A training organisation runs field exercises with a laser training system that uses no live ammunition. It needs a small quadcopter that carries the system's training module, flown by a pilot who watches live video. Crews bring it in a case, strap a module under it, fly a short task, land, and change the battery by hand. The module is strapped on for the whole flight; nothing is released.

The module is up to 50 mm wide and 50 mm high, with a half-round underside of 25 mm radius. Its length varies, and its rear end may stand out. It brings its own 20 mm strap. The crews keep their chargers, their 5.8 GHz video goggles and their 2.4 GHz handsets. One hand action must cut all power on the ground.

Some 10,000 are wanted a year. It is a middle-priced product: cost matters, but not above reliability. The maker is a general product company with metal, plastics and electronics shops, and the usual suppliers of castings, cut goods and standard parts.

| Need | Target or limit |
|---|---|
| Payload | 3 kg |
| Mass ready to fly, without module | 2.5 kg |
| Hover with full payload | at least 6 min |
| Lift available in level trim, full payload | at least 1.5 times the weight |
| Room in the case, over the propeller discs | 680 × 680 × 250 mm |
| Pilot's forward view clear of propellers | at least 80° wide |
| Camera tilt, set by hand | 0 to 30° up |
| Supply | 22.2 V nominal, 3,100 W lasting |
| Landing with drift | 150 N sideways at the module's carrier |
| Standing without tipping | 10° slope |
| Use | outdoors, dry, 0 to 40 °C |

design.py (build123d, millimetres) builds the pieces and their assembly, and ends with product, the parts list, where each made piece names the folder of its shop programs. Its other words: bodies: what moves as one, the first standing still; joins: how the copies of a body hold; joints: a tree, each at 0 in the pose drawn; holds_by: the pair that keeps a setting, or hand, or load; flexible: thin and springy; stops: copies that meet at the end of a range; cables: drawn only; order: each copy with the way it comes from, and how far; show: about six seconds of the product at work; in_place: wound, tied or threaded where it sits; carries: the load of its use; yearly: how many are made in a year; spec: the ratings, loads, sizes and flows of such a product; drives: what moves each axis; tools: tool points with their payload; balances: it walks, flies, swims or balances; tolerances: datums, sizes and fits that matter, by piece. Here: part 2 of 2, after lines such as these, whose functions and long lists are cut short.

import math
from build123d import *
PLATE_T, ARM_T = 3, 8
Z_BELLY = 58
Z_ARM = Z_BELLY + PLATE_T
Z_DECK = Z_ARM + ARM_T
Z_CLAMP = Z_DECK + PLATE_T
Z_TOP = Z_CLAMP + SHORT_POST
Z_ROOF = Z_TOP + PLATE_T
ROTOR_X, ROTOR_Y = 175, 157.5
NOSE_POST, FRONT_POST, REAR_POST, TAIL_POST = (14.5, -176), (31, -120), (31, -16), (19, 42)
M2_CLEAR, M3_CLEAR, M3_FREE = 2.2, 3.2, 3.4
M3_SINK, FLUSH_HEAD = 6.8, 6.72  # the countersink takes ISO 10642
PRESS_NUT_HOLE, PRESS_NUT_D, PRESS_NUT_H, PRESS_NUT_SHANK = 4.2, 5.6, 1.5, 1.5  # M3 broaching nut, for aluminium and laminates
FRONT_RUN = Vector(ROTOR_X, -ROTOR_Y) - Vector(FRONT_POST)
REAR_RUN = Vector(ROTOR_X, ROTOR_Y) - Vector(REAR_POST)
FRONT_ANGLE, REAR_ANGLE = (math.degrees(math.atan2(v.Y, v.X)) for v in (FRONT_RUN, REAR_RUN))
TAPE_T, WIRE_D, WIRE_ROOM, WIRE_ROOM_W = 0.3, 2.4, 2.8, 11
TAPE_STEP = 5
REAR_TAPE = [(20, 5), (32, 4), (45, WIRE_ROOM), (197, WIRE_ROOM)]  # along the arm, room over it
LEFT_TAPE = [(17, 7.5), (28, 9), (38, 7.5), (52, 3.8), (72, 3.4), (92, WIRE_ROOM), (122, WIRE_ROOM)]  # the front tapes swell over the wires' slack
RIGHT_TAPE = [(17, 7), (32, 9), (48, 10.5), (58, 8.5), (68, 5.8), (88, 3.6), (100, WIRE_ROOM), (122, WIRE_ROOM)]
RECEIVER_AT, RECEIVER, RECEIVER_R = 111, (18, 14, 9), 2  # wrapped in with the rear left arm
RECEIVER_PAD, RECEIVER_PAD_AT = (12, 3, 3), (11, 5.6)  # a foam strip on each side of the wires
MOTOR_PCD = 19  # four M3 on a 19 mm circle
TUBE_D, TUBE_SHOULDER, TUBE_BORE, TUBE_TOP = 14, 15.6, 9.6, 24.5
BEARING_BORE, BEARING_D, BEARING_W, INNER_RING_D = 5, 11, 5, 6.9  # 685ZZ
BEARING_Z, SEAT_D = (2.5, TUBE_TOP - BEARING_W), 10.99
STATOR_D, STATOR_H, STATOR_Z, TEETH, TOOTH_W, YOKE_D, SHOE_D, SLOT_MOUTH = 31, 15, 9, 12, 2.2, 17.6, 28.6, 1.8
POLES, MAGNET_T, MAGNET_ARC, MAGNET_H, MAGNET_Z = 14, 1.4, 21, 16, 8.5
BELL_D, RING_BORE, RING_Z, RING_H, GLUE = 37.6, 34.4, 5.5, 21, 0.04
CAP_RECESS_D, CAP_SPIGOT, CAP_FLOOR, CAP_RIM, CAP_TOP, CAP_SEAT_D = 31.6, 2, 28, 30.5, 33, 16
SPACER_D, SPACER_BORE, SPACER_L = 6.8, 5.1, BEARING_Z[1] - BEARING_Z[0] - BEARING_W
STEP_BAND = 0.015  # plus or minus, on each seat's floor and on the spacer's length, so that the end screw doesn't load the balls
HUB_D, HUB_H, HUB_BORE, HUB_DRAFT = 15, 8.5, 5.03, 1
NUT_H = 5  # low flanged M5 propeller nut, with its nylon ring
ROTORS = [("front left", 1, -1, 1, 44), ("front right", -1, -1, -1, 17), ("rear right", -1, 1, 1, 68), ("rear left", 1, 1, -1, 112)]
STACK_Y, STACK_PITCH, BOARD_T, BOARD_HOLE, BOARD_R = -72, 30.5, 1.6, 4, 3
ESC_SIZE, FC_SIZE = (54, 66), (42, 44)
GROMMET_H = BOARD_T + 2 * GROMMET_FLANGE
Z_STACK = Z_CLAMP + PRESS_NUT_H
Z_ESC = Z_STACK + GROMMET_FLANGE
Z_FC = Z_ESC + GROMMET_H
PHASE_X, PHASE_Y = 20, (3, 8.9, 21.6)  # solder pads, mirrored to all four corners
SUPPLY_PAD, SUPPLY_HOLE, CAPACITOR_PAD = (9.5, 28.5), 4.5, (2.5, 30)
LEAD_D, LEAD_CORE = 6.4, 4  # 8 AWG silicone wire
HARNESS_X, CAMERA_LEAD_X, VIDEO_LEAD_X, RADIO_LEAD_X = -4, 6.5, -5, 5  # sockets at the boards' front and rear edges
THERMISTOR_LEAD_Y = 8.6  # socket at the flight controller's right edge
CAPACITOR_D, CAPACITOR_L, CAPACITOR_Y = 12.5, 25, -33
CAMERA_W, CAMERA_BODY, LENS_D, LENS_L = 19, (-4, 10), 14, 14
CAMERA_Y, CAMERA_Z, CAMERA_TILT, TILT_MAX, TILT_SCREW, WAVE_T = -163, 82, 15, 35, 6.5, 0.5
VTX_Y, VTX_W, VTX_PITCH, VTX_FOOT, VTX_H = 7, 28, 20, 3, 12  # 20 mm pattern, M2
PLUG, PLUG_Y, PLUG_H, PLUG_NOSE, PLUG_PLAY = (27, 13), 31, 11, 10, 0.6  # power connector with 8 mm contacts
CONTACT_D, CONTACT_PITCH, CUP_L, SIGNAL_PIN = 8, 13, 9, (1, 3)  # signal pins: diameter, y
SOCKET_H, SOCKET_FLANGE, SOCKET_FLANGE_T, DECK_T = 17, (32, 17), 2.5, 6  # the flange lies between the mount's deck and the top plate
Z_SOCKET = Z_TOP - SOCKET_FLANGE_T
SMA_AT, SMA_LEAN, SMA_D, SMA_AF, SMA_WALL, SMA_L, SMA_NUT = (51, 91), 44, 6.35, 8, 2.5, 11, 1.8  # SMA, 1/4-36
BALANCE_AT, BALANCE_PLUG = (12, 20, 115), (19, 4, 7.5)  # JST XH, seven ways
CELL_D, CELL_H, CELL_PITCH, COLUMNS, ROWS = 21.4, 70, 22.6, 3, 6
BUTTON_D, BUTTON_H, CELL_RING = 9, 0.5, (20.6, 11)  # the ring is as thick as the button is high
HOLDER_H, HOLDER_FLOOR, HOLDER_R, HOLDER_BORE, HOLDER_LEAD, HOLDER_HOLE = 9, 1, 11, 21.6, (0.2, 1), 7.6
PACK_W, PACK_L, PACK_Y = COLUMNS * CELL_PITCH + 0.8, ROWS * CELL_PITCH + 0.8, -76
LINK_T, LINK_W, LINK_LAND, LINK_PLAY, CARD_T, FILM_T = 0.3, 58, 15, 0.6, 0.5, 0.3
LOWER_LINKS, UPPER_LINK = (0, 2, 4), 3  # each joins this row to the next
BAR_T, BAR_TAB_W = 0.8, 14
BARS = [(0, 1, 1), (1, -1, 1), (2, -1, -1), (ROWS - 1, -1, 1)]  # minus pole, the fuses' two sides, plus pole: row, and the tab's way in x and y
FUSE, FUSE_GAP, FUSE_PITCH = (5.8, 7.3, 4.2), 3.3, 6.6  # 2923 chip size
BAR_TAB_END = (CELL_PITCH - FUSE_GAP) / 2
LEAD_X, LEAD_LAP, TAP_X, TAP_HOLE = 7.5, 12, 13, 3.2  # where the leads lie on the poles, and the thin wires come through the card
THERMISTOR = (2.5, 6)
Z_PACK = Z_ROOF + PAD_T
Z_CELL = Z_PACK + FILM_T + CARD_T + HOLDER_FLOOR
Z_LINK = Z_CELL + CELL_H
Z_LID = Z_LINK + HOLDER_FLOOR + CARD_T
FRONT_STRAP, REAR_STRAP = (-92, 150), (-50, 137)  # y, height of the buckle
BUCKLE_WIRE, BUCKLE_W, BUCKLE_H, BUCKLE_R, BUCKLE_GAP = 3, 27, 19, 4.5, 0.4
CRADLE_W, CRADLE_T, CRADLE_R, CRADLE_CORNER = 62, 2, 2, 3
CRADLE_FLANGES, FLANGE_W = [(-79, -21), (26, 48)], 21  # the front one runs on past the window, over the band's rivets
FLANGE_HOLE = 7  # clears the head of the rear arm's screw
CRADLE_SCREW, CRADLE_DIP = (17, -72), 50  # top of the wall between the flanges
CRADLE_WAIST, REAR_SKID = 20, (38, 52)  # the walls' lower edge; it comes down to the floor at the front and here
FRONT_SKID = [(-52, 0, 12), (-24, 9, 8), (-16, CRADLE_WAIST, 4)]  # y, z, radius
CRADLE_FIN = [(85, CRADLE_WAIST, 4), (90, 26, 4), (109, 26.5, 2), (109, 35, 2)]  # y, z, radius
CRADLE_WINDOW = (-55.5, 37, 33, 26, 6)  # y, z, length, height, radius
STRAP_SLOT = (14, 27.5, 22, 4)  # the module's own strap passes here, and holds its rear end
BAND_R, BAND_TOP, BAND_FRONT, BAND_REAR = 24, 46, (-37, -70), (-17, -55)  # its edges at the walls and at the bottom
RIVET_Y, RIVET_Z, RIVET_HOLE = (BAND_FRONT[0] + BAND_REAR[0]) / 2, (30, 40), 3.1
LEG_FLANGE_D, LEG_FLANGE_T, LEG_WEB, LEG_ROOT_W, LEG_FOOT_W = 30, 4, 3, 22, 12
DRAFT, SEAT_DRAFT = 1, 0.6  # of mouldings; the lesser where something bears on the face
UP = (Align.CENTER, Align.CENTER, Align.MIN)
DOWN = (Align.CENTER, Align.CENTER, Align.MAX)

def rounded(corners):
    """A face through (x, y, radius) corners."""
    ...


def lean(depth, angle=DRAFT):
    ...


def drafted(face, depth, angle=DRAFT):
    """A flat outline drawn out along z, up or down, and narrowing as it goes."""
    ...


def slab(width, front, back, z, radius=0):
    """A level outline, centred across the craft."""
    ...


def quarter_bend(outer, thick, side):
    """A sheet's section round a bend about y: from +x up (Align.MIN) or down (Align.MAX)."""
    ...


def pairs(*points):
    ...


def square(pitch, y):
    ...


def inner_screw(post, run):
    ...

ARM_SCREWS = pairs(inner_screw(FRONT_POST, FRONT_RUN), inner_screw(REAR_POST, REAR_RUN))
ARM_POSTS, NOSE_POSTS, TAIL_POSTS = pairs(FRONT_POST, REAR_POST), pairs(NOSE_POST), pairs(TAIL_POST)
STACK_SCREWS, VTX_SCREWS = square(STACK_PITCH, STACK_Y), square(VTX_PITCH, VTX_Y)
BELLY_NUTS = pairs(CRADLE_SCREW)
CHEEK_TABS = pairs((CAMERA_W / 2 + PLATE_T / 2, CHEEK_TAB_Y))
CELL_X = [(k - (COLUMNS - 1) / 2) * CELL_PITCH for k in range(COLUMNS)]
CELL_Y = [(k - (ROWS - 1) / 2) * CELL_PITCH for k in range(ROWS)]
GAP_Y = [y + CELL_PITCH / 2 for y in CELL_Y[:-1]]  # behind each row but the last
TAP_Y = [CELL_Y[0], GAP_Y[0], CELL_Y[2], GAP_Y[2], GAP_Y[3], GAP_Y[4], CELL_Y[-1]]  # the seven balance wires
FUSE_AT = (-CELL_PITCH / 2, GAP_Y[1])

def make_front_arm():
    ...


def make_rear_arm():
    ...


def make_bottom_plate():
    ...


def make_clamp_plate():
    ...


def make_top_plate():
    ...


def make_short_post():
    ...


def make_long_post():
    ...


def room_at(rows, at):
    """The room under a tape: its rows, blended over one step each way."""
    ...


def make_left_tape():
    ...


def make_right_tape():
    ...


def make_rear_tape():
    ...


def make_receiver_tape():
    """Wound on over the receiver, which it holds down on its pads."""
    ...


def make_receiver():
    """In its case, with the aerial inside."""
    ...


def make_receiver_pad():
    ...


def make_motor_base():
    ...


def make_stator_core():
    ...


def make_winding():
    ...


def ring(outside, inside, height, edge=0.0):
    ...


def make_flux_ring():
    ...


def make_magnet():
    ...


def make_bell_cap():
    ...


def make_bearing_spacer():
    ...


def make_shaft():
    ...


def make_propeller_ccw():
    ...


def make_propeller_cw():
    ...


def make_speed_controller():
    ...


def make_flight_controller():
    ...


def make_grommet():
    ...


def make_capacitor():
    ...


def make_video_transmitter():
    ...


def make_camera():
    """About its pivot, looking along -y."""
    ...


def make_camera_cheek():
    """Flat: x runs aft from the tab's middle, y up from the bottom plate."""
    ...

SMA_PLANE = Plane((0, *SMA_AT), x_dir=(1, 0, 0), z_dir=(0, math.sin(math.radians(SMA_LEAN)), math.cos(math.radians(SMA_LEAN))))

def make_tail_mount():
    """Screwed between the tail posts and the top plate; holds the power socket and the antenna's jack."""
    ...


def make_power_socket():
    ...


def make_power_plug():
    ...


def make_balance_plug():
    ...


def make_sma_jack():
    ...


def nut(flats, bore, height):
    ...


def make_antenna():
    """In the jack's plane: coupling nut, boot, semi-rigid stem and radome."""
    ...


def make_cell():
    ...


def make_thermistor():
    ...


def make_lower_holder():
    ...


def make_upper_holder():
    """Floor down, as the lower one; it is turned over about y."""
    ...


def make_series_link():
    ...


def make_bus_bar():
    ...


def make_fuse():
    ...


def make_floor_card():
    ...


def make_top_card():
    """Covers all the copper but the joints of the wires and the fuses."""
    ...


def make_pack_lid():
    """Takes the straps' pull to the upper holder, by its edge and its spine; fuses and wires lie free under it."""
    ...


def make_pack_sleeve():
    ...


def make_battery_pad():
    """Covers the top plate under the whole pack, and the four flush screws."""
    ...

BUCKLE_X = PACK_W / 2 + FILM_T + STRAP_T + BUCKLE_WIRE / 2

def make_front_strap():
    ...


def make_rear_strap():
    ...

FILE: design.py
def make_buckle():
    """A wire ring; its ends meet inside the strap's sewn eye."""
    w, h = BUCKLE_W / 2, BUCKLE_H / 2
    with BuildPart() as part:
        with BuildLine():
            FilletPolyline((BUCKLE_GAP / 2, -h), (w, -h), (w, h), (-w, h), (-w, -h), (-BUCKLE_GAP / 2, -h), radius=BUCKLE_R)
        with BuildSketch(Plane.YZ.offset(BUCKLE_GAP / 2)):
            with Locations((-h, 0)):
                Circle(BUCKLE_WIRE / 2)
        sweep()
    return part.part


# ---- Cradle
def cradle_wall():
    """One wall as (y, z, radius): from the front along both skids, round the fin and back by the flanges' roots."""
    top, (front, front_end), (rear, rear_end) = Z_BELLY - CRADLE_T - CRADLE_R, *CRADLE_FLANGES
    skid = [(REAR_SKID[0] - 4, CRADLE_WAIST, 4), (REAR_SKID[0], 0, 4), (REAR_SKID[1], 0, 4), (REAR_SKID[1] + 10, CRADLE_WAIST, 8)]
    return [(front, top, 0), (front, 0, 5), *FRONT_SKID, *skid, *CRADLE_FIN,
            (rear_end, CRADLE_DIP, 2), (rear_end, top, 0), (rear, top, 0), (rear, CRADLE_DIP, 2), (front_end, CRADLE_DIP, 2), (front_end, top, 0)]


def cradle_tab(root, tip, span):
    return rounded([(root, span[0], 0), (tip, span[0], CRADLE_CORNER), (tip, span[1], CRADLE_CORNER), (root, span[1], 0)])


def make_left_cradle():
    half, outer = CRADLE_W / 2, CRADLE_R + CRADLE_T
    with BuildPart() as part:
        with BuildSketch(Plane.YZ.offset(half)):
            add(rounded(cradle_wall()))
            with Locations(CRADLE_WINDOW[:2]):
                RectangleRounded(*CRADLE_WINDOW[2:], mode=Mode.SUBTRACT)
            with Locations(STRAP_SLOT[:2]):
                SlotOverall(*STRAP_SLOT[2:], mode=Mode.SUBTRACT)
            with Locations([(RIVET_Y, z) for z in RIVET_Z]):
                Circle(RIVET_HOLE / 2, mode=Mode.SUBTRACT)
        extrude(amount=-CRADLE_T)
        for y0, y1 in CRADLE_FLANGES:
            extrude(Pos(half - outer, y0, Z_BELLY - outer) * quarter_bend(outer, CRADLE_T, Align.MIN), y1 - y0, dir=(0, 1, 0))
            extrude(cradle_tab(half - outer, half - FLANGE_W, (y0, y1)).moved(Pos(0, 0, Z_BELLY - CRADLE_T)), CRADLE_T)
        with Locations([(*p, Z_BELLY) for p in (CRADLE_SCREW, TAIL_POST)]):
            Hole(M3_FREE / 2, CRADLE_T)
        with Locations((*inner_screw(REAR_POST, REAR_RUN), Z_BELLY)):
            Hole(FLANGE_HOLE / 2, CRADLE_T)
    return part.part


def make_right_cradle():
    with BuildPart() as part:
        add(make_left_cradle())
        mirror(about=Plane.YZ, mode=Mode.REPLACE)
    return part.part


def band_edges(angle):
    """The band's front and rear edge, so many degrees down its curve: it sweeps forward under the module."""
    cos = math.cos(math.radians(angle))
    return [low + (high - low) * cos ** power for (high, low), power in ((BAND_FRONT, 4), (BAND_REAR, 2))]


def make_cradle_band():
    half, floor = CRADLE_W / 2 - CRADLE_T, (BAND_FRONT[1], BAND_REAR[1])
    centre = Pos(half - BAND_R, 0, BAND_R)
    across = lambda angle: centre * Rot(0, angle, 0) * Pos(BAND_R - CRADLE_T / 2) * slab(2 * CRADLE_T, *band_edges(angle), 0)
    with BuildPart() as part:
        extrude(Pos(0, floor[0] - 1) * centre * quarter_bend(BAND_R, CRADLE_T, Align.MAX), BAND_REAR[0] - floor[0] + 2, dir=(0, 1, 0))
        loft([across(angle) for angle in range(-20, 111, 10)], mode=Mode.INTERSECT)
        with BuildSketch(Plane.YZ.offset(half)):
            add(rounded([(BAND_FRONT[0], BAND_R, 0), (BAND_REAR[0], BAND_R, 0), (BAND_REAR[0], BAND_TOP, CRADLE_CORNER), (BAND_FRONT[0], BAND_TOP, CRADLE_CORNER)]))
            with Locations([(RIVET_Y, z) for z in RIVET_Z]):
                Circle(RIVET_HOLE / 2, mode=Mode.SUBTRACT)
        extrude(amount=-CRADLE_T)
        extrude(slab(2 * (half - BAND_R), *floor, 0), CRADLE_T)
        mirror(about=Plane.YZ)
    return part.part


# ---- Legs
def make_leg():
    """Two crossed webs, from the arm's underside at z = 0 down to the floor.
    Two screws hold the flange; the heads of the motor's other two stand in its wide holes."""
    half = LEG_FLANGE_D / 2
    with BuildPart() as part:
        for width, length in ((LEG_WEB, LEG_FLANGE_D), (LEG_FLANGE_D, LEG_WEB)):
            add(drafted(slab(width, -length / 2, length / 2, 0), -Z_ARM, SEAT_DRAFT))
        Cone(LEG_FOOT_W / 2, LEG_ROOT_W / 2, Z_ARM, align=DOWN, mode=Mode.INTERSECT)
        Cone(half - lean(LEG_FLANGE_T), half, LEG_FLANGE_T, align=DOWN)
        with PolarLocations(MOTOR_PCD / 2, 2, 45):
            Hole(FLANGE_HOLE / 2)
        with PolarLocations(MOTOR_PCD / 2, 2, 135):
            Hole(M3_FREE / 2)
    return part.part


# ---- Standard parts
def screw(d, length, head_d, head_h, key, dome=False):
    with BuildPart() as part:
        with BuildSketch(Plane.XZ):
            with BuildLine():
                Polyline((0, head_h), (0, -length), (0.38 * d, -length), (d / 2, 0.12 * d - length), (d / 2, 0), (head_d / 2, 0), (head_d / 2, 0.25))
                if dome:
                    RadiusArc((head_d / 2, 0.25), (0.22 * head_d, head_h), -head_d / 1.8)
                    Line((0.22 * head_d, head_h), (0, head_h))
                else:
                    Polyline((head_d / 2, 0.25), (head_d / 2, 0.9 * head_h), (0.45 * head_d, head_h), (0, head_h))
            make_face()
        revolve(axis=Axis.Z)
        with BuildSketch(Plane.XY.offset(head_h)):
            RegularPolygon(key / 2, 6, major_radius=False)
        extrude(amount=-0.6 * head_h, mode=Mode.SUBTRACT)
    return part.part


def lock_nut(flats, bore, hexagon, height, flange=0.0):
    with BuildPart() as part:
        add(nut(flats, bore, hexagon))
        Cylinder(flats / 2 - 0.2, height, align=UP)
        fillet(part.edges().group_by(Axis.Z)[-1].sort_by(SortBy.RADIUS)[-1], 0.6)
        if flange:
            Cone(flange / 2, flange / 2 - 0.5, 1, align=UP)
        Hole(bore / 2)
    return part.part


def flush_screw(d, length, head_d, key):
    head_h = (head_d - d) / 2
    with BuildPart() as part:
        with BuildSketch(Plane.XZ):
            Polygon((0, 0), (0, -length), (0.4 * d, -length), (d / 2, 0.1 * d - length), (d / 2, -head_h), (head_d / 2, 0), align=None)
        revolve(axis=Axis.Z)
        with BuildSketch():
            RegularPolygon(key / 2, 6, major_radius=False)
        extrude(amount=-0.7 * head_h, mode=Mode.SUBTRACT)
    return part.part


def make_press_nut():
    """The knurl, 4.7 over its teeth, cuts its own grooves in the plate; it is drawn at their roots"""
    with BuildPart() as part:
        Cylinder(PRESS_NUT_D / 2, PRESS_NUT_H, align=UP)
        Cylinder(PRESS_NUT_HOLE / 2 + 0.03, PRESS_NUT_SHANK, align=DOWN)
        Hole(1.5)
    return part.part


def make_rivet():
    grip, head = 2 * CRADLE_T, 1.8
    with BuildPart() as part:
        with BuildSketch(Plane.XZ):
            with BuildLine():
                Polyline((2.65, 0), (1.5, 0), (1.5, -grip), (2.65, -grip))
                RadiusArc((2.65, -grip), (0, -grip - head), 2.85)
                Line((0, -grip - head), (0, head))
                RadiusArc((0, head), (2.65, 0), 2.85)
            make_face()
        revolve(axis=Axis.Z)
    return part.part


# ---- Places
def arm_place(side, end, z):
    """At the post, x toward the motor."""
    (x, y), angle = (FRONT_POST, FRONT_ANGLE) if end < 0 else (REAR_POST, REAR_ANGLE)
    return Pos(side * x, y, z) * Rot(0, 0, angle if side > 0 else 180 - angle)


def motor_place(side, end):
    return arm_place(side, end, Z_DECK) * Pos((FRONT_RUN if end < 0 else REAR_RUN).length)


def hub_place(rotor, z):
    return Pos(rotor[1] * ROTOR_X, rotor[2] * ROTOR_Y, Z_DECK + z) * Rot(0, 0, rotor[4])


FLIP = Rot(180, 0, 0)
MOTORS = [motor_place(side, end) for _, side, end, _, _ in ROTORS]
CAMERA_PLACE = Pos(0, CAMERA_Y, CAMERA_Z) * Rot(-CAMERA_TILT, 0, 0)
CAMERA_SCREWS = [CAMERA_PLACE * Pos(s * (CAMERA_W / 2 + PLATE_T), y) * Rot(0, s * 90, 0) for s in (1, -1) for y in (0, TILT_SCREW)]

RECEIVER_PLACE = arm_place(1, 1, Z_DECK) * Pos(RECEIVER_AT)
CELL_PLACES = [Pos(x, PACK_Y + y, Z_CELL) if row % 2 else Pos(x, PACK_Y + y, Z_LINK) * FLIP for row, y in enumerate(CELL_Y) for x in CELL_X]
BAR_PLACES = [Pos(0, PACK_Y + CELL_Y[row], Z_LINK + BAR_T / 2) * Rot(180 * (end < 0), 180 * (side < 0), 0) * Pos(0, 0, -BAR_T / 2) for row, side, end in BARS]
THERMISTOR_PLACE = Pos(0, PACK_Y + CELL_Y[2], Z_CELL + CELL_H / 2) * Rot(0, 0, 135) * Pos((CELL_D + THERMISTOR[0]) / 2)

if __name__ == "__main__":
    button = {length: screw(3, length, 5.7, 1.65, 2, dome=True) for length in (5, 8, 10, 12, 16, 20, 25)}
    small_screw, wave_washer = screw(2, 6, 3.8, 2, 1.5), ring(5, 2.2, WAVE_T)
    front_arm, rear_arm, short_post, long_post, press_nut = make_front_arm(), make_rear_arm(), make_short_post(), make_long_post(), make_press_nut()
    base, core, winding, bell_cap, flux_ring = make_motor_base(), make_stator_core(), make_winding(), make_bell_cap(), make_flux_ring()
    magnet, shaft, ccw, cw = make_magnet(), make_shaft(), make_propeller_ccw(), make_propeller_cw()
    outer_ring, inner_ring = ring(BEARING_D, INNER_RING_D + 0.4, BEARING_W, 0.3), ring(INNER_RING_D, BEARING_BORE, BEARING_W)
    spacer, washer, propeller_nut, stack_nut = make_bearing_spacer(), ring(7, 3.2, 0.5), lock_nut(8, 5, 3.4, NUT_H, 11.8), lock_nut(5.5, 3, 2.4, 4)
    receiver_pad, grommet, cheek, buckle = make_receiver_pad(), make_grommet(), make_camera_cheek(), make_buckle()
    cell, cell_ring, series_link, bus_bar, fuse = make_cell(), ring(*CELL_RING, BUTTON_H), make_series_link(), make_bus_bar(), make_fuse()
    sunk_screw, rivet, leg = flush_screw(3, 8, FLUSH_HEAD, 2), make_rivet(), make_leg()
    turned_over = Pos(0, 0, Z_ARM + Z_DECK) * Rot(0, 180, 0)
    on_edge = Plane.YZ.location

    assembly = Compound(children=[
        Pos(0, 0, Z_BELLY) * make_bottom_plate(),  # Bottom plate-1
        Pos(0, 0, Z_DECK) * make_clamp_plate(),  # Clamp plate-1
        Pos(0, 0, Z_TOP) * make_top_plate(),  # Top plate-1
        *[way * arm_place(1, -1, Z_ARM) * front_arm for way in (Pos(), turned_over)],  # Front arm
        *[way * arm_place(1, 1, Z_ARM) * rear_arm for way in (Pos(), turned_over)],  # Rear arm
        *[Pos(*p, Z_CLAMP) * press_nut for p in ARM_SCREWS + STACK_SCREWS],  # Press nut
        *[Pos(*p, Z_ARM) * press_nut for p in BELLY_NUTS],  # Press nut
        *[Pos(*p, Z_CLAMP) * short_post for p in ARM_POSTS],  # Short post
        *[Pos(*p, Z_ARM) * short_post for p in TAIL_POSTS],  # Short post
        *[Pos(*p, Z_ARM) * long_post for p in NOSE_POSTS],  # Long post
        *[Pos(*p, Z_BELLY) * FLIP * button[16] for p in ARM_SCREWS],  # Arm screw
        *[Pos(*p, Z_BELLY) * FLIP * button[20] for p in ARM_POSTS],  # Post screw
        *[Pos(*p, Z_ROOF) * button[8] for p in NOSE_POSTS],  # Top screw
        *[Pos(*p, Z_ROOF - (M3_SINK - FLUSH_HEAD) / 2) * sunk_screw for p in ARM_POSTS],  # Flush screw
        *[Pos(*p, Z_ROOF) * button[20] for p in TAIL_POSTS],  # Mount screw
        *[m * base for m in MOTORS],  # Motor base
        *[m * Pos(0, 0, z) * outer_ring for m in MOTORS for z in BEARING_Z],  # Bearing outer ring
        *[m * Pos(0, 0, z) * inner_ring for m in MOTORS for z in BEARING_Z],  # Bearing inner ring
        *[m * Pos(0, 0, STATOR_Z) * core for m in MOTORS],  # Stator core
        *[m * Pos(0, 0, STATOR_Z) * winding for m in MOTORS],  # Stator winding
        *[m * shaft for m in MOTORS],  # Shaft
        *[m * bell_cap for m in MOTORS],  # Bell cap
        *[m * Pos(0, 0, RING_Z) * flux_ring for m in MOTORS],  # Flux ring
        *[m * Rot(0, 0, 360 * (k + 0.5) / POLES - MAGNET_ARC / 2) * Pos(0, 0, MAGNET_Z) * magnet for m in MOTORS for k in range(POLES)],  # Magnet
        *[m * Pos(0, 0, BEARING_Z[0] + BEARING_W) * spacer for m in MOTORS],  # Bearing spacer
        *[m * Pos(0, 0, BEARING_Z[0] - 0.5) * washer for m in MOTORS],  # Shaft washer
        *[m * Pos(0, 0, BEARING_Z[0] - 0.5) * FLIP * button[5] for m in MOTORS],  # Shaft screw
        *[m * Rot(0, 0, 45 + 90 * k) * Pos(MOTOR_PCD / 2, 0, -ARM_T) * FLIP * button[12] for m in MOTORS for k in (0, 2)],  # Motor screw
        *[m * Pos(0, 0, -ARM_T) * leg for m in MOTORS],  # Leg
        *[m * Rot(0, 0, 45 + 90 * k) * Pos(MOTOR_PCD / 2, 0, -ARM_T - LEG_FLANGE_T) * FLIP * button[16] for m in MOTORS for k in (1, 3)],  # Leg screw
        *[hub_place(r, CAP_TOP) * ccw for r in ROTORS if r[3] > 0],  # Propeller CCW
        *[hub_place(r, CAP_TOP) * cw for r in ROTORS if r[3] < 0],  # Propeller CW
        *[hub_place(r, CAP_TOP + HUB_H) * propeller_nut for r in ROTORS],  # Propeller nut
        arm_place(1, -1, Z_ARM) * make_left_tape(),  # Left arm tape-1
        arm_place(-1, -1, Z_ARM) * make_right_tape(),  # Right arm tape-1
        arm_place(-1, 1, Z_ARM) * make_rear_tape(),  # Rear arm tape-1
        arm_place(1, 1, Z_ARM) * make_receiver_tape(),  # Receiver arm tape-1
        *[RECEIVER_PLACE * Pos(RECEIVER_PAD_AT[0], side * RECEIVER_PAD_AT[1]) * receiver_pad for side in (1, -1)],  # Receiver pad
        RECEIVER_PLACE * Pos(0, 0, RECEIVER_PAD[2]) * make_receiver(),  # Receiver-1
        *[Pos(*p, Z_DECK) * FLIP * button[25] for p in STACK_SCREWS],  # Stack screw
        *[Pos(*p, Z_STACK + k * GROMMET_H) * grommet for k in (0, 1) for p in STACK_SCREWS],  # Grommet
        Pos(0, STACK_Y, Z_ESC) * make_speed_controller(),  # Speed controller-1
        Pos(0, STACK_Y, Z_FC) * make_flight_controller(),  # Flight controller-1
        *[Pos(*p, Z_STACK + 2 * GROMMET_H) * stack_nut for p in STACK_SCREWS],  # Stack nut
        Pos(0, CAPACITOR_Y, Z_CLAMP + CAPACITOR_D / 2) * Rot(-90, 0, 0) * make_capacitor(),  # Capacitor-1
        Pos(0, VTX_Y, Z_ARM) * make_video_transmitter(),  # Video transmitter-1
        *[Pos(*p, Z_BELLY) * FLIP * small_screw for p in VTX_SCREWS],  # Transmitter screw
        *[Pos(x - PLATE_T / 2, y, Z_ARM) * on_edge * cheek for x, y in CHEEK_TABS],  # Camera cheek
        CAMERA_PLACE * make_camera(),  # Camera-1
        *[place * wave_washer for place in CAMERA_SCREWS],  # Camera washer
        *[place * Pos(0, 0, WAVE_T) * small_screw for place in CAMERA_SCREWS],  # Camera screw
        make_tail_mount(),  # Tail mount-1
        Pos(0, PLUG_Y, Z_SOCKET) * make_power_socket(),  # Power socket-1
        Pos(0, PLUG_Y, Z_SOCKET + SOCKET_H) * make_power_plug(),  # Power plug-1
        Pos(BALANCE_AT) * make_balance_plug(),  # Balance plug-1
        SMA_PLANE.location * Pos(0, 0, -SMA_WALL) * make_sma_jack(),  # Antenna jack-1
        SMA_PLANE.location * nut(SMA_AF, SMA_D, SMA_NUT),  # Jack nut-1
        SMA_PLANE.location * make_antenna(),  # Antenna-1
        Pos(0, 0, Z_ROOF) * make_battery_pad(),  # Battery pad-1
        *[place * cell for place in CELL_PLACES],  # Cell
        *[place * Pos(0, 0, CELL_H - BUTTON_H) * cell_ring for place in CELL_PLACES],  # Cell ring
        THERMISTOR_PLACE * make_thermistor(),  # Thermistor-1
        Pos(0, PACK_Y, Z_CELL - HOLDER_FLOOR) * make_lower_holder(),  # Lower holder-1
        Pos(0, PACK_Y, Z_LINK + HOLDER_FLOOR) * Rot(0, 180, 0) * make_upper_holder(),  # Upper holder-1
        *[Pos(0, PACK_Y + GAP_Y[row], Z_LINK if row % 2 else Z_CELL - LINK_T) * series_link for row in (*LOWER_LINKS, UPPER_LINK)],  # Series link
        *[place * bus_bar for place in BAR_PLACES],  # Bus bar
        *[Pos(FUSE_AT[0] + side * FUSE_PITCH / 2, PACK_Y + FUSE_AT[1], Z_LINK + BAR_T) * fuse for side in (1, -1)],  # Fuse
        Pos(0, PACK_Y, Z_PACK + FILM_T) * make_floor_card(),  # Floor card-1
        Pos(0, PACK_Y, Z_LID - CARD_T) * make_top_card(),  # Top card-1
        Pos(0, PACK_Y, Z_PACK) * make_pack_lid(),  # Pack lid-1
        Pos(0, PACK_Y, Z_PACK) * make_pack_sleeve(),  # Pack sleeve-1
        Pos(0, FRONT_STRAP[0]) * make_front_strap(),  # Front strap-1
        Pos(0, REAR_STRAP[0]) * make_rear_strap(),  # Rear strap-1
        *[Pos(BUCKLE_X, y, z) * on_edge * buckle for y, z in (FRONT_STRAP, REAR_STRAP)],  # Buckle
        make_left_cradle(),  # Left cradle-1
        make_right_cradle(),  # Right cradle-1
        make_cradle_band(),  # Cradle band-1
        *[Pos(side * CRADLE_W / 2, RIVET_Y, z) * Rot(0, side * 90, 0) * rivet for side in (1, -1) for z in RIVET_Z],  # Band rivet
        *[Pos(*p, Z_BELLY - CRADLE_T) * FLIP * button[8] for p in pairs(CRADLE_SCREW)],  # Cradle screw
        *[Pos(*p, Z_BELLY - CRADLE_T) * FLIP * button[10] for p in TAIL_POSTS],  # Tail screw
        *[Pos(*p, Z_BELLY) * FLIP * button[8] for p in NOSE_POSTS],  # Nose screw
    ])


# ---- Cables
def cable(d, finish, points, first=None, last=None):
    """Through points of the frame; first and last are the headings at its ends."""
    points = [Vector(p) for p in points]
    steps = [(b - a).normalized() for a, b in zip(points, points[1:])]
    ways = [Vector(first or steps[0]), *(a + b for a, b in zip(steps, steps[1:])), Vector(last or steps[-1])]
    return {"d": d, "finish": finish, "through": [["frame", [round(v, 2) for v in p], [round(v, 3) for v in w.normalized()]] for p, w in zip(points, ways)]}


def on_arm(side, end, along, across, height):
    return (arm_place(side, end, Z_DECK) * Pos(along, across, height)).position


def phase_wire(side, end, k):
    across, rest = (1 - k) * 2.6 * side * -end, WIRE_D / 2 + 0.1
    pad_y, (post_x, post_y), run = STACK_Y + end * PHASE_Y[k], (FRONT_POST if end < 0 else REAR_POST), (FRONT_RUN if end < 0 else REAR_RUN).length
    rows, out = REAR_TAPE if end > 0 else LEFT_TAPE if side > 0 else RIGHT_TAPE, (2 - k) * 2.6
    bow = [(side * (32 + out), post_y + 14 + out, Z_ESC + 2)] if end < 0 else [(side * (33 + out), post_y - 18 - out, Z_ESC + 2), (side * (37 + out), post_y, Z_CLAMP + 3)]
    slack = [(at, max(0.85 * room_at(rows, at) - rest, rest)) for at in range(rows[0][0] + 2, 110, 2 * TAPE_STEP)]
    taped = slack if end < 0 else [(rows[0][0] + 2, rows[0][1] / 2), (rows[2][0], rest), (rows[2][0] + 8, rest)]
    stations = [*taped, (run - 27, rest), (run - 22, rest + 0.1), (run - 16.5, 2.7), (run - 12, 6.4)]
    return cable(WIRE_D, "black rubber", [(side * PHASE_X, pad_y, Z_ESC + BOARD_T + rest), *bow, *(on_arm(side, end, at, across, z) for at, z in stations)])


def pack_lead(bar, finish):
    """The bared end that lies soldered along a pole's tab, and the lead from there to the plug."""
    row, side, _ = bar
    x, y, z, rear, plug = side * LEAD_X, PACK_Y + CELL_Y[row] + BAR_TAB_END, Z_LID + LEAD_D / 2, PACK_Y + PACK_L / 2, side * CONTACT_PITCH / 2
    lap = [(x, y - run, Z_LINK + BAR_T + LEAD_CORE / 2) for run in (LEAD_LAP, 2)]
    return [cable(LEAD_CORE, "tin", [*lap, (x, y + 4, z)], (0, 1, 0), (0, 1, 0)),
            cable(LEAD_D, finish, [(x, y + 4, z), *((side * 6, at, z) for at in (y + 20, y + 28, rear - 8, rear) if row == 0), (plug, rear + 24, z - 9), (plug, PLUG_Y - 2, z - 32),
                                   (plug, PLUG_Y, Z_SOCKET + SOCKET_H + PLUG_H)], (0, 1, 0), (0, 0, -1))]


def balance_wire(k):
    """Wire k taps the pack above k groups; the odd ones climb from the lower links between the cells."""
    x, y, z, rear, pin = TAP_X + 1.1 * (ROWS - 1 - k), PACK_Y + TAP_Y[k], Z_LID + 1.4, PACK_Y + PACK_L / 2, BALANCE_AT[0] + (ROWS / 2 - k) * 2.5
    start = [(TAP_X, y - 0.8, h) for h in (Z_CELL, Z_LINK - 10, Z_LID - 2)] + [(TAP_X, y + 3, z)] if k % 2 else [(TAP_X, y - 0.8, Z_LID - 0.2), (TAP_X, y + 3, z)]
    lane = [(x, y + 12, z), (x, y + 16, z)] * (k < ROWS - 1) + [(x, rear - 4, z)] * (k < ROWS)
    return cable(1.1, "white rubber" if k else "black rubber", [*start, *lane, (x, rear + 2, z), ((x + pin) / 2, rear + 17, z - 11), (pin, BALANCE_AT[1] - 2, z - 32),
                                                                (pin, BALANCE_AT[1], BALANCE_AT[2] + BALANCE_PLUG[2])], last=(0, 0, -1))


def thermistor_lead():
    """From the middle of the pack to the plug's signal pins."""
    y, z, rear = PACK_Y + GAP_Y[2], Z_LID + 1.6, PACK_Y + PACK_L / 2
    return cable(1.2, "black rubber", [THERMISTOR_PLACE.position, (-TAP_X, y - 0.8, Z_LINK - 14), (-TAP_X, y - 0.8, Z_LID - 2), (-TAP_X, y + 3, z), (-TAP_X, y + 12, z), (-TAP_X, rear + 2, z),
                                       (-9, rear + 17, z - 13), (0, PLUG_Y - 7, z - 34), (0, PLUG_Y - SIGNAL_PIN[1], Z_SOCKET + SOCKET_H + PLUG_H)], (0, 0, 1), (0, 0, -1))


def receiver_pair(k, finish):
    """The receiver's supply pair, or its data pair beside it."""
    out = 1.2 * k
    stations = [(22, 4.4, 2.6), (45, 4.4, 0.8), (55, 4.4, 0.8), (RECEIVER_AT - 14, 4.4, 0.8), (RECEIVER_AT - 5, 4.4, 0.8), (RECEIVER_AT, 4.4, 1.4), (RECEIVER_AT + 3, 4.4, RECEIVER_PAD[2])]
    return cable(1.2, finish, [(RADIO_LEAD_X + 0.6 - out, FC_REAR, Z_FC_TOP + 1.5), (12 - out, out - 39, Z_FC_TOP + 3), (28, out - 30, Z_FC), (36, -15, Z_ESC + 2 + out),
                               *(on_arm(1, 1, at, across + out, z) for at, across, z in stations)], (0, 1, 0))


Z_ESC_TOP, Z_FC_TOP = Z_ESC + BOARD_T, Z_FC + BOARD_T
ESC_FRONT, FC_FRONT, FC_REAR = STACK_Y - ESC_SIZE[1] / 2, STACK_Y - FC_SIZE[1] / 2, STACK_Y + FC_SIZE[1] / 2
# Rails and what hangs on them
#   Pack, 6S3P: 21.6 V (25.2 V full), by 8 AWG leads and the power plug to the speed controller.
#     A motor draws 35 A from it at rated torque (42 A in the windings), 36 A at the lasting limit and 62 A at peak: 144 A and 248 A for the four.
#     Lasting: limit 144 A, plug 150 A, cells 3 x 60 A, leads 190 A. Peak: limit 248 A for 2 s, plug and cells 300 A for 10 s.
#     The fuses, 2 x 125 A, carry both limits in a hot pack and open on a short circuit.
#     The flight controller keeps both limits by the shunts' signal, cuts the current back from 60 C at the pack's thermistor, and lands at 70 C or
#     3.0 V a cell. The pack has no protection board; the charger watches each group through the balance lead.
#     Braking lifts the rail to 28 V. The suppressor clamps it at 45 V; capacitors bear 50 V, MOSFETs and converters 60 V or more.
#   Each motor: 62 A peak from its own six-MOSFET bridge, by three thin-walled 16 AWG wires. No brakes or encoders: the bridge brakes, back-EMF gives the angle.
#   Harness, eight ways: pack voltage (0.8 A), ground, four DShot throttle lines, current signal, telemetry.
#   12 V, 1 A, from a step-down converter on the flight controller: video transmitter, by the five-way video lead; its pigtail goes to the antenna's jack.
#   5 V, 1 A, from a second one: camera (three-way lead) and receiver (a supply pair and a data pair), whose aerial is in its case.
#   3.3 V, 0.6 A, from its regulator: processor, gyro and barometer on the board, and the thermistor, by a two-way lead and the power plug's signal pins.
#     The 5 V rail and USB each feed the regulator through a diode, so that USB powers nothing else.
#   Stop: the radio's disarm command or failsafe ends the throttle signal; pulling the power plug isolates everything.
CAMERA_LEAD = cable(1.8, "black rubber", [(CAMERA_LEAD_X, FC_FRONT, Z_FC_TOP + 1.5), (CAMERA_LEAD_X, -112, Z_FC_TOP + 2), (3, -130, Z_FC - 5), (0, -142, Z_FC - 8),
                                          (CAMERA_PLACE * Pos(0, CAMERA_BODY[1])).position], (0, -1, 0))
CAMERA_LEAD["through"][-1][0] = "camera"
CABLES = [
    *[phase_wire(side, end, k) for _, side, end, _, _ in ROTORS for k in range(3)],
    *pack_lead(BARS[0], "black rubber"), *pack_lead(BARS[-1], "red rubber"),
    *[balance_wire(k) for k in range(ROWS + 1)],
    thermistor_lead(),
    *[cable(LEAD_D, finish, [(side * CONTACT_PITCH / 2, PLUG_Y - CONTACT_D / 2, Z_SOCKET - 5.5), (side * 7.5, 5, Z_SOCKET - 6), (side * 10.5, -22, Z_ESC_TOP + 7),
                             (side * SUPPLY_PAD[0], STACK_Y + SUPPLY_PAD[1], Z_ESC_TOP + LEAD_D / 2)]) for side, finish in ((1, "black rubber"), (-1, "red rubber"))],
    cable(1.2, "black rubber", [(0, PLUG_Y - SIGNAL_PIN[1], Z_SOCKET), (0, PLUG_Y - 7, Z_SOCKET - 4), (0, 14, Z_SOCKET - 3), (-6, 2, Z_SOCKET - 1), (-17, -25, Z_SOCKET - 3),
                                (-25, -52, Z_FC_TOP + 2), (-25, STACK_Y + THERMISTOR_LEAD_Y + 4, Z_FC_TOP + 1.5), (-FC_SIZE[0] / 2, STACK_Y + THERMISTOR_LEAD_Y, Z_FC_TOP + 1.5)], (0, 0, -1), (1, 0, 0)),
    # The capacitor's stranded silicone leads stand in a bow, which gives as the board floats on its grommets.
    *[cable(1.6, finish, [(side * CAPACITOR_PAD[0], CAPACITOR_Y, Z_CLAMP + CAPACITOR_D / 2), (side * CAPACITOR_PAD[0], CAPACITOR_Y - 4.8, Z_ESC_TOP + 5),
                          (side * CAPACITOR_PAD[0], STACK_Y + CAPACITOR_PAD[1], Z_ESC_TOP)], (0, -1, 3), (0, 0, -1)) for side, finish in ((1, "black rubber"), (-1, "red rubber"))],
    cable(1, "white rubber", [(HARNESS_X, ESC_FRONT, Z_ESC_TOP + 1.5), (HARNESS_X, ESC_FRONT - GROMMET_H / 2, Z_ESC_TOP + 1.5 + GROMMET_H / 2), (HARNESS_X, ESC_FRONT, Z_FC_TOP + 1.5),
                              (HARNESS_X, FC_FRONT, Z_FC_TOP + 1.5)], (0, -1, 0), (0, 1, 0)),
    CAMERA_LEAD,
    cable(2, "black rubber", [(VIDEO_LEAD_X, FC_REAR, Z_FC_TOP + 1.5), (-1.5, -34, Z_FC_TOP + 3), (0, -13, Z_FC_TOP + 2.5), (0, -3, Z_FC - 2), (0, -1, Z_ARM + VTX_H)], (0, 1, 0), (0, 0, -1)),
    *[receiver_pair(k, finish) for k, finish in enumerate(("red rubber", "black rubber"))],
    cable(1.8, "black rubber", [(0, VTX_Y + VTX_W / 2, Z_ARM + 7), (0, 33, Z_CLAMP + 0.5), SMA_PLANE.from_local_coords((0, 0, -SMA_WALL - 7))], (0, 1, 0), tuple(SMA_PLANE.z_dir)),
]


# ---- The product
def copies(name, count, first=1):
    return [f"{name}-{k}" for k in range(first, first + count)]


def put(names, way, travel=40):
    return {"put": [names] if isinstance(names, str) else names, "from": list(way), "travel": travel}


def wound(name):
    return {"put": [name], "in_place": "wound"}


def propeller_of(n):
    return f"Propeller {'CCW' if ROTORS[n - 1][3] > 0 else 'CW'}-{(n + 1) // 2}"


def magnets_of(n):
    return copies("Magnet", POLES, POLES * (n - 1) + 1)


def rotor_body(n):
    return [*(f"{name}-{n}" for name in ("Shaft", "Bell cap", "Flux ring", "Bearing spacer", "Shaft washer", "Shaft screw", "Propeller nut")),
            *copies("Bearing inner ring", 2, 2 * n - 1), *magnets_of(n), propeller_of(n)]


def motor_joins(n):
    return [[f"Stator core-{n}", f"Motor base-{n}", "glue"], [f"Shaft-{n}", f"Bell cap-{n}", "press"], [f"Flux ring-{n}", f"Bell cap-{n}", "glue"],
            [f"Shaft screw-{n}", f"Shaft-{n}", "glue"],  # thread locker
            *([name, f"Motor base-{n}", "press"] for name in copies("Bearing outer ring", 2, 2 * n - 1)),  # with retaining compound
            *([name, f"Flux ring-{n}", "glue"] for name in magnets_of(n))]


def motor_steps(n):
    """The bell is balanced with epoxy putty in the ring's free end, below the magnets, before it goes on.
    The end screw clamps washer, inner rings and spacer against the shaft's collar."""
    bearing = lambda k: [f"Bearing outer ring-{k}", f"Bearing inner ring-{k}"]
    return [{"group": f"bell {n}", "steps": [{"put": [f"Flux ring-{n}"]}, put(f"Bell cap-{n}", ABOVE), put(f"Shaft-{n}", BELOW, 60), put(magnets_of(n), BELOW)]},
            {"group": f"motor {n}", "steps": [{"put": [f"Motor base-{n}"]}, put(bearing(2 * n - 1), BELOW), put(f"Bearing spacer-{n}", ABOVE), put(bearing(2 * n), ABOVE),
                                              put([f"Stator core-{n}", f"Stator winding-{n}"], ABOVE), put(f"@bell {n}", ABOVE),
                                              *(put(f"Shaft {name}-{n}", BELOW) for name in ("washer", "screw"))]}]


def made(folder, material, finish):
    return {"folder": folder, "material": material, "finish": finish}


def thread(male, d, pitch, start, end):
    return {"male": male, "d": d, "pitch": pitch, "from": list(start), "to": list(end)}


ABOVE, BELOW, LEFT, RIGHT = (0, 0, 1), (0, 0, -1), (1, 0, 0), (-1, 0, 0)
MOTOR_NUMBERS = range(1, len(ROTORS) + 1)
MOULDED, ANODISED, BLACK = ("PA6-GF30", "#1a1a1a plastic"), "#17181a anodised", "#161616 plastic"
ARM_ALLOY, PLATE_ALLOY = "aluminium 7075-T6", "aluminium 6061-T6"  # the plates are soft enough for the nuts to broach
CHEEK_LAMINATE = "phenolic laminate"
STATOR = "wound stator 3115, 12 slots, 900 rpm/V, 22.2 V 62 A, for a brushless outrunner motor"
CELLS, SMA_PITCH = copies("Cell", COLUMNS * ROWS), 0.706
STRAPS = ["Front strap-1", "Rear strap-1"]
HOLDERS, PACK_PLASTIC = ["Lower holder-1", "Upper holder-1"], ("PA6 V0", "#1a1a1a plastic")
CONNECTOR = "keyed anti-spark power connector, two 8 mm contacts and two signal pins, 150 A lasting, 300 A for 10 s"
cells_of = lambda row, count: CELLS[row * COLUMNS:(row + count) * COLUMNS]
rings_of = lambda first: [name for row in range(first, ROWS, 2) for name in copies("Cell ring", COLUMNS, row * COLUMNS + 1)]

product = {
    "name": "Quadcopter payload carrier, 10 inch",
    "yearly": 10000,
    "pieces": {
        "Bottom plate": made("bottom_plate", PLATE_ALLOY, ANODISED),
        "Clamp plate": made("clamp_plate", PLATE_ALLOY, ANODISED),
        "Top plate": made("top_plate", PLATE_ALLOY, ANODISED),
        "Front arm": made("front_arm", ARM_ALLOY, ANODISED),
        "Rear arm": made("rear_arm", ARM_ALLOY, ANODISED),
        "Camera cheek": made("camera_cheek", CHEEK_LAMINATE, "#1b1c1e plastic"),
        "Short post": made("short_post", "aluminium 6061-T6", "aluminium"),
        "Long post": made("long_post", "aluminium 6061-T6", "aluminium"),
        "Bearing spacer": made("bearing_spacer", "brass C360", "brass"),
        "Motor base": made("motor_base", "aluminium 6061-T6", ANODISED),
        "Bell cap": made("bell_cap", "aluminium 7075-T6", ANODISED),
        "Flux ring": made("flux_ring", "mild steel S235", "#17181a paint"),
        "Shaft": made("shaft", "alloy steel 42CrMo4", "blackened steel"),
        "Propeller CCW": made("propeller_ccw", "PA6-GF30", "#7c7f83 plastic"),
        "Propeller CW": made("propeller_cw", "PA6-GF30", "#7c7f83 plastic"),
        "Speed controller": made("speed_controller", "FR4", "black plastic"),
        "Flight controller": made("flight_controller", "FR4", "black plastic"),
        "Tail mount": made("tail_mount", *MOULDED),
        "Leg": made("leg", *MOULDED),
        "Lower holder": made("lower_holder", *PACK_PLASTIC),
        "Upper holder": made("upper_holder", *PACK_PLASTIC),
        "Pack lid": made("pack_lid", *PACK_PLASTIC),
        "Series link": made("series_link", "copper", "copper"),
        "Bus bar": made("bus_bar", "copper", "copper"),
        "Floor card": made("floor_card", "card", "card"),
        "Top card": made("top_card", "card", "card"),
        "Battery pad": made("battery_pad", "rubber", "black rubber"),
        "Front strap": made("front_strap", "fabric", "#1d1d1d fabric"),
        "Rear strap": made("rear_strap", "fabric", "#1d1d1d fabric"),
        "Buckle": made("buckle", "stainless steel 304", "stainless steel"),
        "Receiver pad": made("receiver_pad", "foam", "black foam"),
        "Left cradle": made("left_cradle", "aluminium 5052-H32", ANODISED),
        "Right cradle": made("right_cradle", "aluminium 5052-H32", ANODISED),
        "Cradle band": made("cradle_band", "aluminium 5052-H32", ANODISED),
        "Stator core": {"bought": STATOR, "material": "electrical steel", "finish": "#3d5a48 paint", "grams": 36},
        "Stator winding": {"bought": STATOR, "material": "copper", "finish": "copper", "grams": 19},
        "Magnet": {"bought": "neodymium arc magnet N52H, 16 x 6.3 x 1.4", "material": "neodymium", "finish": "nickel", "grams": 1},
        "Bearing outer ring": {"bought": "BEARING 685"},
        "Bearing inner ring": {"bought": "BEARING 685"},
        "Shaft washer": {"bought": "ISO7089 M3"},
        "Press nut": {"bought": "broaching nut M3 with knurled shank, for a 4.2 hole in aluminium or laminate", "material": "steel", "finish": "zinc steel", "grams": 0.3,
                      "threads": [thread(False, 3, 0.5, (0, 0, -PRESS_NUT_SHANK), (0, 0, PRESS_NUT_H))]},
        "Flush screw": {"bought": "ISO10642 M3x8", "finish": "blackened steel"},
        "Band rivet": {"bought": "RIVET 3x4", "finish": ANODISED},
        "Stack nut": {"bought": "ISO10511 M3"},

        "Propeller nut": {"bought": "low flanged propeller lock nut M5, 5 high", "material": "steel", "finish": "blackened steel", "grams": 1.5,
                          "threads": [thread(False, 5, 0.8, (0, 0, 0), (0, 0, NUT_H))]},
        **{name: {"bought": f"ISO7380 M3x{length}", "finish": "blackened steel"} for name, length in
           (("Shaft screw", 5), ("Top screw", 8), ("Cradle screw", 8), ("Tail screw", 10), ("Motor screw", 12), ("Nose screw", 8), ("Arm screw", 16), ("Post screw", 20),
            ("Leg screw", 16), ("Mount screw", 20), ("Stack screw", 25))},
        "Transmitter screw": {"bought": "ISO4762 M2x6"},
        "Camera screw": {"bought": "ISO4762 M2x6", "finish": "blackened steel"},
        "Camera washer": {"bought": "DIN137 M2", "finish": "blackened steel"},
        "Grommet": {"bought": "silicone damping grommet M3, for a 4 mm hole", "material": "silicone", "finish": "#2c55b8 rubber", "grams": 0.15},
        "Capacitor": {"bought": "electrolytic capacitor 1000 uF 50 V, low ESR, 12.5 x 25", "material": "aluminium", "finish": BLACK, "grams": 4.5},
        "Camera": {"bought": "FPV camera, 19 mm, 1/2.7 inch, brass M2 inserts, 5 V 1 W", "material": "ABS", "finish": BLACK, "grams": 9,
                   "threads": [thread(False, 2, 0.4, (s * CAMERA_W / 2, y, 0), (s * (CAMERA_W / 2 - 4), y, 0)) for s in (1, -1) for y in (0, TILT_SCREW)]},
        "Video transmitter": {"bought": "video transmitter 5.8 GHz 1.6 W with heat sink, 7 to 26 V, 9 W", "material": "aluminium", "finish": ANODISED, "grams": 14,
                              "threads": [thread(False, 2, 0.4, (*p, 0), (*p, 5)) for p in square(VTX_PITCH, 0)]},
        "Receiver": {"bought": "control receiver 2.4 GHz in a case, with built-in aerial, 5 V 0.5 W", "material": "ABS", "finish": BLACK, "grams": 2.5},
        "Antenna": {"bought": "antenna 5.8 GHz, semi-rigid, 140 mm, SMA", "material": "PVC", "finish": BLACK, "grams": 11,
                    "threads": [thread(False, SMA_D, SMA_PITCH, (0, 0, SMA_NUT + 2), (0, 0, SMA_L - SMA_WALL))]},
        "Antenna jack": {"bought": "SMA bulkhead jack with pigtail", "material": "brass", "finish": "brass", "grams": 3,
                         "threads": [thread(True, SMA_D, SMA_PITCH, (0, 0, 1), (0, 0, SMA_L))]},
        "Jack nut": {"bought": "nut 1/4-36 UNS", "material": "brass", "finish": "brass", "grams": 0.4, "threads": [thread(False, SMA_D, SMA_PITCH, (0, 0, 0), (0, 0, SMA_NUT))]},
        "Power socket": {"bought": f"male flanged {CONNECTOR}", "material": "PA6", "finish": BLACK, "grams": 16},
        "Power plug": {"bought": f"female {CONNECTOR}", "material": "PA6", "finish": BLACK, "grams": 16},
        "Balance plug": {"bought": "JST XHP-7 plug", "material": "PA6", "finish": "white plastic", "grams": 0.6},
        "Cell": {"bought": "tabless lithium-ion cell 21700, 21.4 across at most, 3.6 V 4 Ah, 7 mOhm, 60 A lasting to 80 C, 100 A for 10 s", "material": "steel",
                 "finish": "#8a9096 plastic", "grams": 68},
        "Cell ring": {"bought": "self-adhesive insulating ring of fish paper, 20.6 x 11 x 0.5", "material": "card", "finish": "card", "grams": 0.1},
        "Thermistor": {"bought": "NTC thermistor 10k, epoxy bead with leads", "material": "epoxy", "finish": BLACK, "grams": 0.2},
        "Fuse": {"bought": "ceramic chip fuse 2923, 125 A 32 V", "material": "ceramic", "finish": "white plastic", "grams": 0.6},
        "Pack sleeve": {"bought": "PVC heat-shrink sleeve, two layers", "material": "PVC", "finish": "#0d5cb6 plastic", "flexible": True, "grams": 19},
        **{name: {"bought": "cloth harness tape, 19 mm, wound", "material": "fabric", "finish": "#1d1d1d fabric", "grams": grams}
           for name, grams in (("Left arm tape", 1.6), ("Right arm tape", 1.7), ("Rear arm tape", 2.5), ("Receiver arm tape", 2.7))},
    },
    "bodies": {"frame": ["Bottom plate-1"], **{f"{ROTORS[n - 1][0]} rotor": rotor_body(n) for n in MOTOR_NUMBERS},
               "camera": ["Camera-1", *copies("Camera screw", 4), *copies("Camera washer", 4)]},
    # Screws that go into metal without a lock nut or spring washer are set with removable thread locker.
    "joins": [
        *(join for n in MOTOR_NUMBERS for join in motor_joins(n)),
        *([name, "Clamp plate-1", "press"] for name in copies("Press nut", 8)),
        *([name, "Bottom plate-1", "press"] for name in copies("Press nut", 2, 9)),
        ["Left arm tape-1", "Front arm-1", "glue"], ["Right arm tape-1", "Front arm-2", "glue"],  # self-adhesive, and wound round the arm
        ["Receiver arm tape-1", "Rear arm-1", "glue"], ["Rear arm tape-1", "Rear arm-2", "glue"],
        *([name, other, "glue"] for name in copies("Receiver pad", 2) for other in ("Rear arm-1", "Receiver-1")),  # acrylic adhesive on both faces
        ["Capacitor-1", "Clamp plate-1", "glue"], ["Battery pad-1", "Top plate-1", "glue"],
        ["Power plug-1", "Power socket-1", "press"],  # held by its sprung contacts and pulled by hand
        *([name, holder, "glue"] for name in CELLS for holder in HOLDERS),
        *([name, cell_name, "glue"] for name, cell_name in zip(copies("Cell ring", len(CELLS)), CELLS)),
        ["Thermistor-1", cells_of(2, 1)[1], "glue"],
        *(["Pack sleeve-1", holder, "press"] for holder in HOLDERS),  # shrunk on by heat
        *([f"Series link-{k}", name, "weld"] for k, row in enumerate((*LOWER_LINKS, UPPER_LINK), 1) for name in cells_of(row, 2)),
        *([f"Bus bar-{k}", name, "weld"] for k, (row, _, _) in enumerate(BARS, 1) for name in cells_of(row, 1)),
        *([name, bar, "solder"] for name in copies("Fuse", 2) for bar in copies("Bus bar", 2, 2)),
        ["Floor card-1", "Lower holder-1", "glue"], ["Top card-1", "Upper holder-1", "glue"], ["Pack lid-1", "Top card-1", "glue"],
        # Each strap is sewn round one bar of its buckle, drawn tight over the other and closed by its own hook and loop
        *([strap_name, other, "tie"] for k, strap_name in enumerate(STRAPS, 1) for other in ("Pack sleeve-1", "Top plate-1", f"Buckle-{k}")),
    ],
    "joints": [
        *({"name": name, "type": "hinge", "on": "frame", "moves": f"{name} rotor", "at": [side * ROTOR_X, end * ROTOR_Y, Z_DECK + STATOR_Z], "axis": [0, 0, hand]}
          for name, side, end, hand, _ in ROTORS),
        {"name": "camera tilt", "type": "hinge", "on": "frame", "moves": "camera", "at": [0, CAMERA_Y, CAMERA_Z], "axis": [-1, 0, 0],
         "range": [-CAMERA_TILT, TILT_MAX - CAMERA_TILT], "holds_by": ["Camera cheek-1", "Camera-1"]},
    ],
    "stops": [{"joint": "camera tilt", "at": at, "between": ["Camera screw-2", "Camera cheek-1"]} for at in (-CAMERA_TILT, TILT_MAX - CAMERA_TILT)],
    # Direct drives; their speed is that without load.
    "drives": [{"joint": ROTORS[n - 1][0], "by": [f"Stator core-{n}", f"Flux ring-{n}"], "rated": 0.44, "peak": 0.62, "speed": 120000, "brake": False} for n in MOTOR_NUMBERS],
    "tools": [{"on": "Cradle band-1", "at": [0, 0, Z_BELLY / 2], "payload_kg": 3}],  # the module's own strap holds its rear end to the walls
    "balances": True,
    "carries": [{"on": ["Cradle band-1"], "newtons": 87}],  # the payload's share of 4 x 40 N at full throttle: 3 kg of 5.5
    "tolerances": {"Motor base": {"features": [{"at": [(TUBE_BORE + SEAT_D) / 4, 0, z], "place": STEP_BAND} for z in (BEARING_Z[0] + BEARING_W, BEARING_Z[1])]},
                   "Bearing spacer": {"features": [{"at": [(SPACER_BORE + SPACER_D) / 4, 0, SPACER_L], "place": STEP_BAND}]}},
    "cables": CABLES,
    "order": [
        *(step for n in MOTOR_NUMBERS for step in motor_steps(n)),
        {"group": "clamp", "steps": [{"put": ["Clamp plate-1"]}, put(copies("Press nut", 8), ABOVE), put(copies("Stack screw", 4), BELOW)]},
        {"group": "speed controller", "steps": [{"put": ["Speed controller-1"]}, put(copies("Grommet", 4), ABOVE)]},
        {"group": "flight controller", "steps": [{"put": ["Flight controller-1"]}, put(copies("Grommet", 4, 5), ABOVE)]},
        {"group": "camera", "steps": [{"put": ["Camera-1"]}, put("Camera cheek-1", LEFT), put("Camera cheek-2", RIGHT),
                                      *(put(copies(f"Camera {name}", 2, first), way) for name in ("washer", "screw") for first, way in ((1, LEFT), (3, RIGHT)))]},
        {"group": "tail", "steps": [{"put": ["Tail mount-1"]}, put("Antenna jack-1", -SMA_PLANE.z_dir), put("Jack nut-1", SMA_PLANE.z_dir)]},
        # Fuses, leads and balance wires are soldered to the copper on the bench; only then is it laser welded to the cells.
        {"group": "fused bars", "steps": [{"put": copies("Bus bar", 2, 2)}, put(copies("Fuse", 2), ABOVE)]},
        {"group": "pack", "steps": [{"put": ["Lower holder-1"]}, put(rings_of(0), ABOVE), put(CELLS, ABOVE, 80), put(rings_of(1), ABOVE), put("Thermistor-1", ABOVE, 50),
                                    put("Upper holder-1", ABOVE), put(copies("Series link", 3), BELOW), put(["Series link-4", "Bus bar-1", "Bus bar-4"], ABOVE),
                                    put("@fused bars", ABOVE), put("Floor card-1", BELOW), put("Top card-1", ABOVE), put("Pack lid-1", ABOVE),
                                    wound("Pack sleeve-1")]},  # the sleeve is slid on loose and shrunk
        {"group": "cradle", "steps": [{"put": ["Cradle band-1"]}, put("Left cradle-1", LEFT), put("Right cradle-1", RIGHT),
                                      put(copies("Band rivet", 2), LEFT), put(copies("Band rivet", 2, 3), RIGHT)]},
        {"put": ["Bottom plate-1"]},
        put(copies("Press nut", 2, 9), ABOVE),
        *(put(name, ABOVE) for name in (*copies("Front arm", 2), *copies("Rear arm", 2), "@clamp")),
        put(copies("Arm screw", 4), BELOW), put(copies("Short post", 4), ABOVE), put(copies("Post screw", 4), BELOW),
        put("Video transmitter-1", ABOVE), put(copies("Transmitter screw", 4), BELOW),
        *(put(f"@motor {n}", ABOVE) for n in MOTOR_NUMBERS), put(copies("Motor screw", 8), BELOW),
        put(copies("Leg", 4), BELOW), put(copies("Leg screw", 8), BELOW),
        put("@speed controller", ABOVE), put("Capacitor-1", ABOVE),
        put(copies("Receiver pad", 2), ABOVE), put("Receiver-1", ABOVE),
        *(wound(f"{name} arm tape-1") for name in ("Left", "Right", "Rear", "Receiver")),
        put("@flight controller", ABOVE), put(copies("Stack nut", 4), ABOVE),
        put([*copies("Long post", 2), *copies("Short post", 2, 5)], ABOVE), put(copies("Nose screw", 2), BELOW),
        put("@cradle", BELOW), put([*copies("Cradle screw", 2), *copies("Tail screw", 2)], BELOW, 20),
        put("@camera", ABOVE, 50), put("@tail", ABOVE, 50), put("Power socket-1", ABOVE), put("Top plate-1", ABOVE),
        put([*copies("Top screw", 2), *copies("Flush screw", 4), *copies("Mount screw", 2)], ABOVE),
        put("Antenna-1", SMA_PLANE.z_dir), put("Battery pad-1", ABOVE), put("@pack", ABOVE),
        put(copies("Buckle", 2), LEFT), *({"put": [name], "in_place": "threaded"} for name in STRAPS),
        put("Balance plug-1", ABOVE),
        put([propeller_of(n) for n in MOTOR_NUMBERS], ABOVE), put(copies("Propeller nut", 4), ABOVE), put("Power plug-1", ABOVE),
    ],
    "show": [
        {"move": {"camera tilt": TILT_MAX - CAMERA_TILT}, "seconds": 0.8},
        {"move": {name: 720 for name, *_ in ROTORS}, "seconds": 1.5},
        {"move": {name: 3240 for name, *_ in ROTORS}, "seconds": 3, "steady": True},
        {"move": {"camera tilt": 0, **{name: 3600 for name, *_ in ROTORS}}, "seconds": 1},
    ],
    "spec": {"grams": 2500, "volts": 22.2, "watts": 3100,
             "loads": [*({"on": f"Motor base-{n}", "newtons": 40, "way": list(ABOVE)} for n in (1, 4)),
                       {"on": "Cradle band-1", "newtons": 150, "way": list(LEFT)}]},  # a landing with drift
}
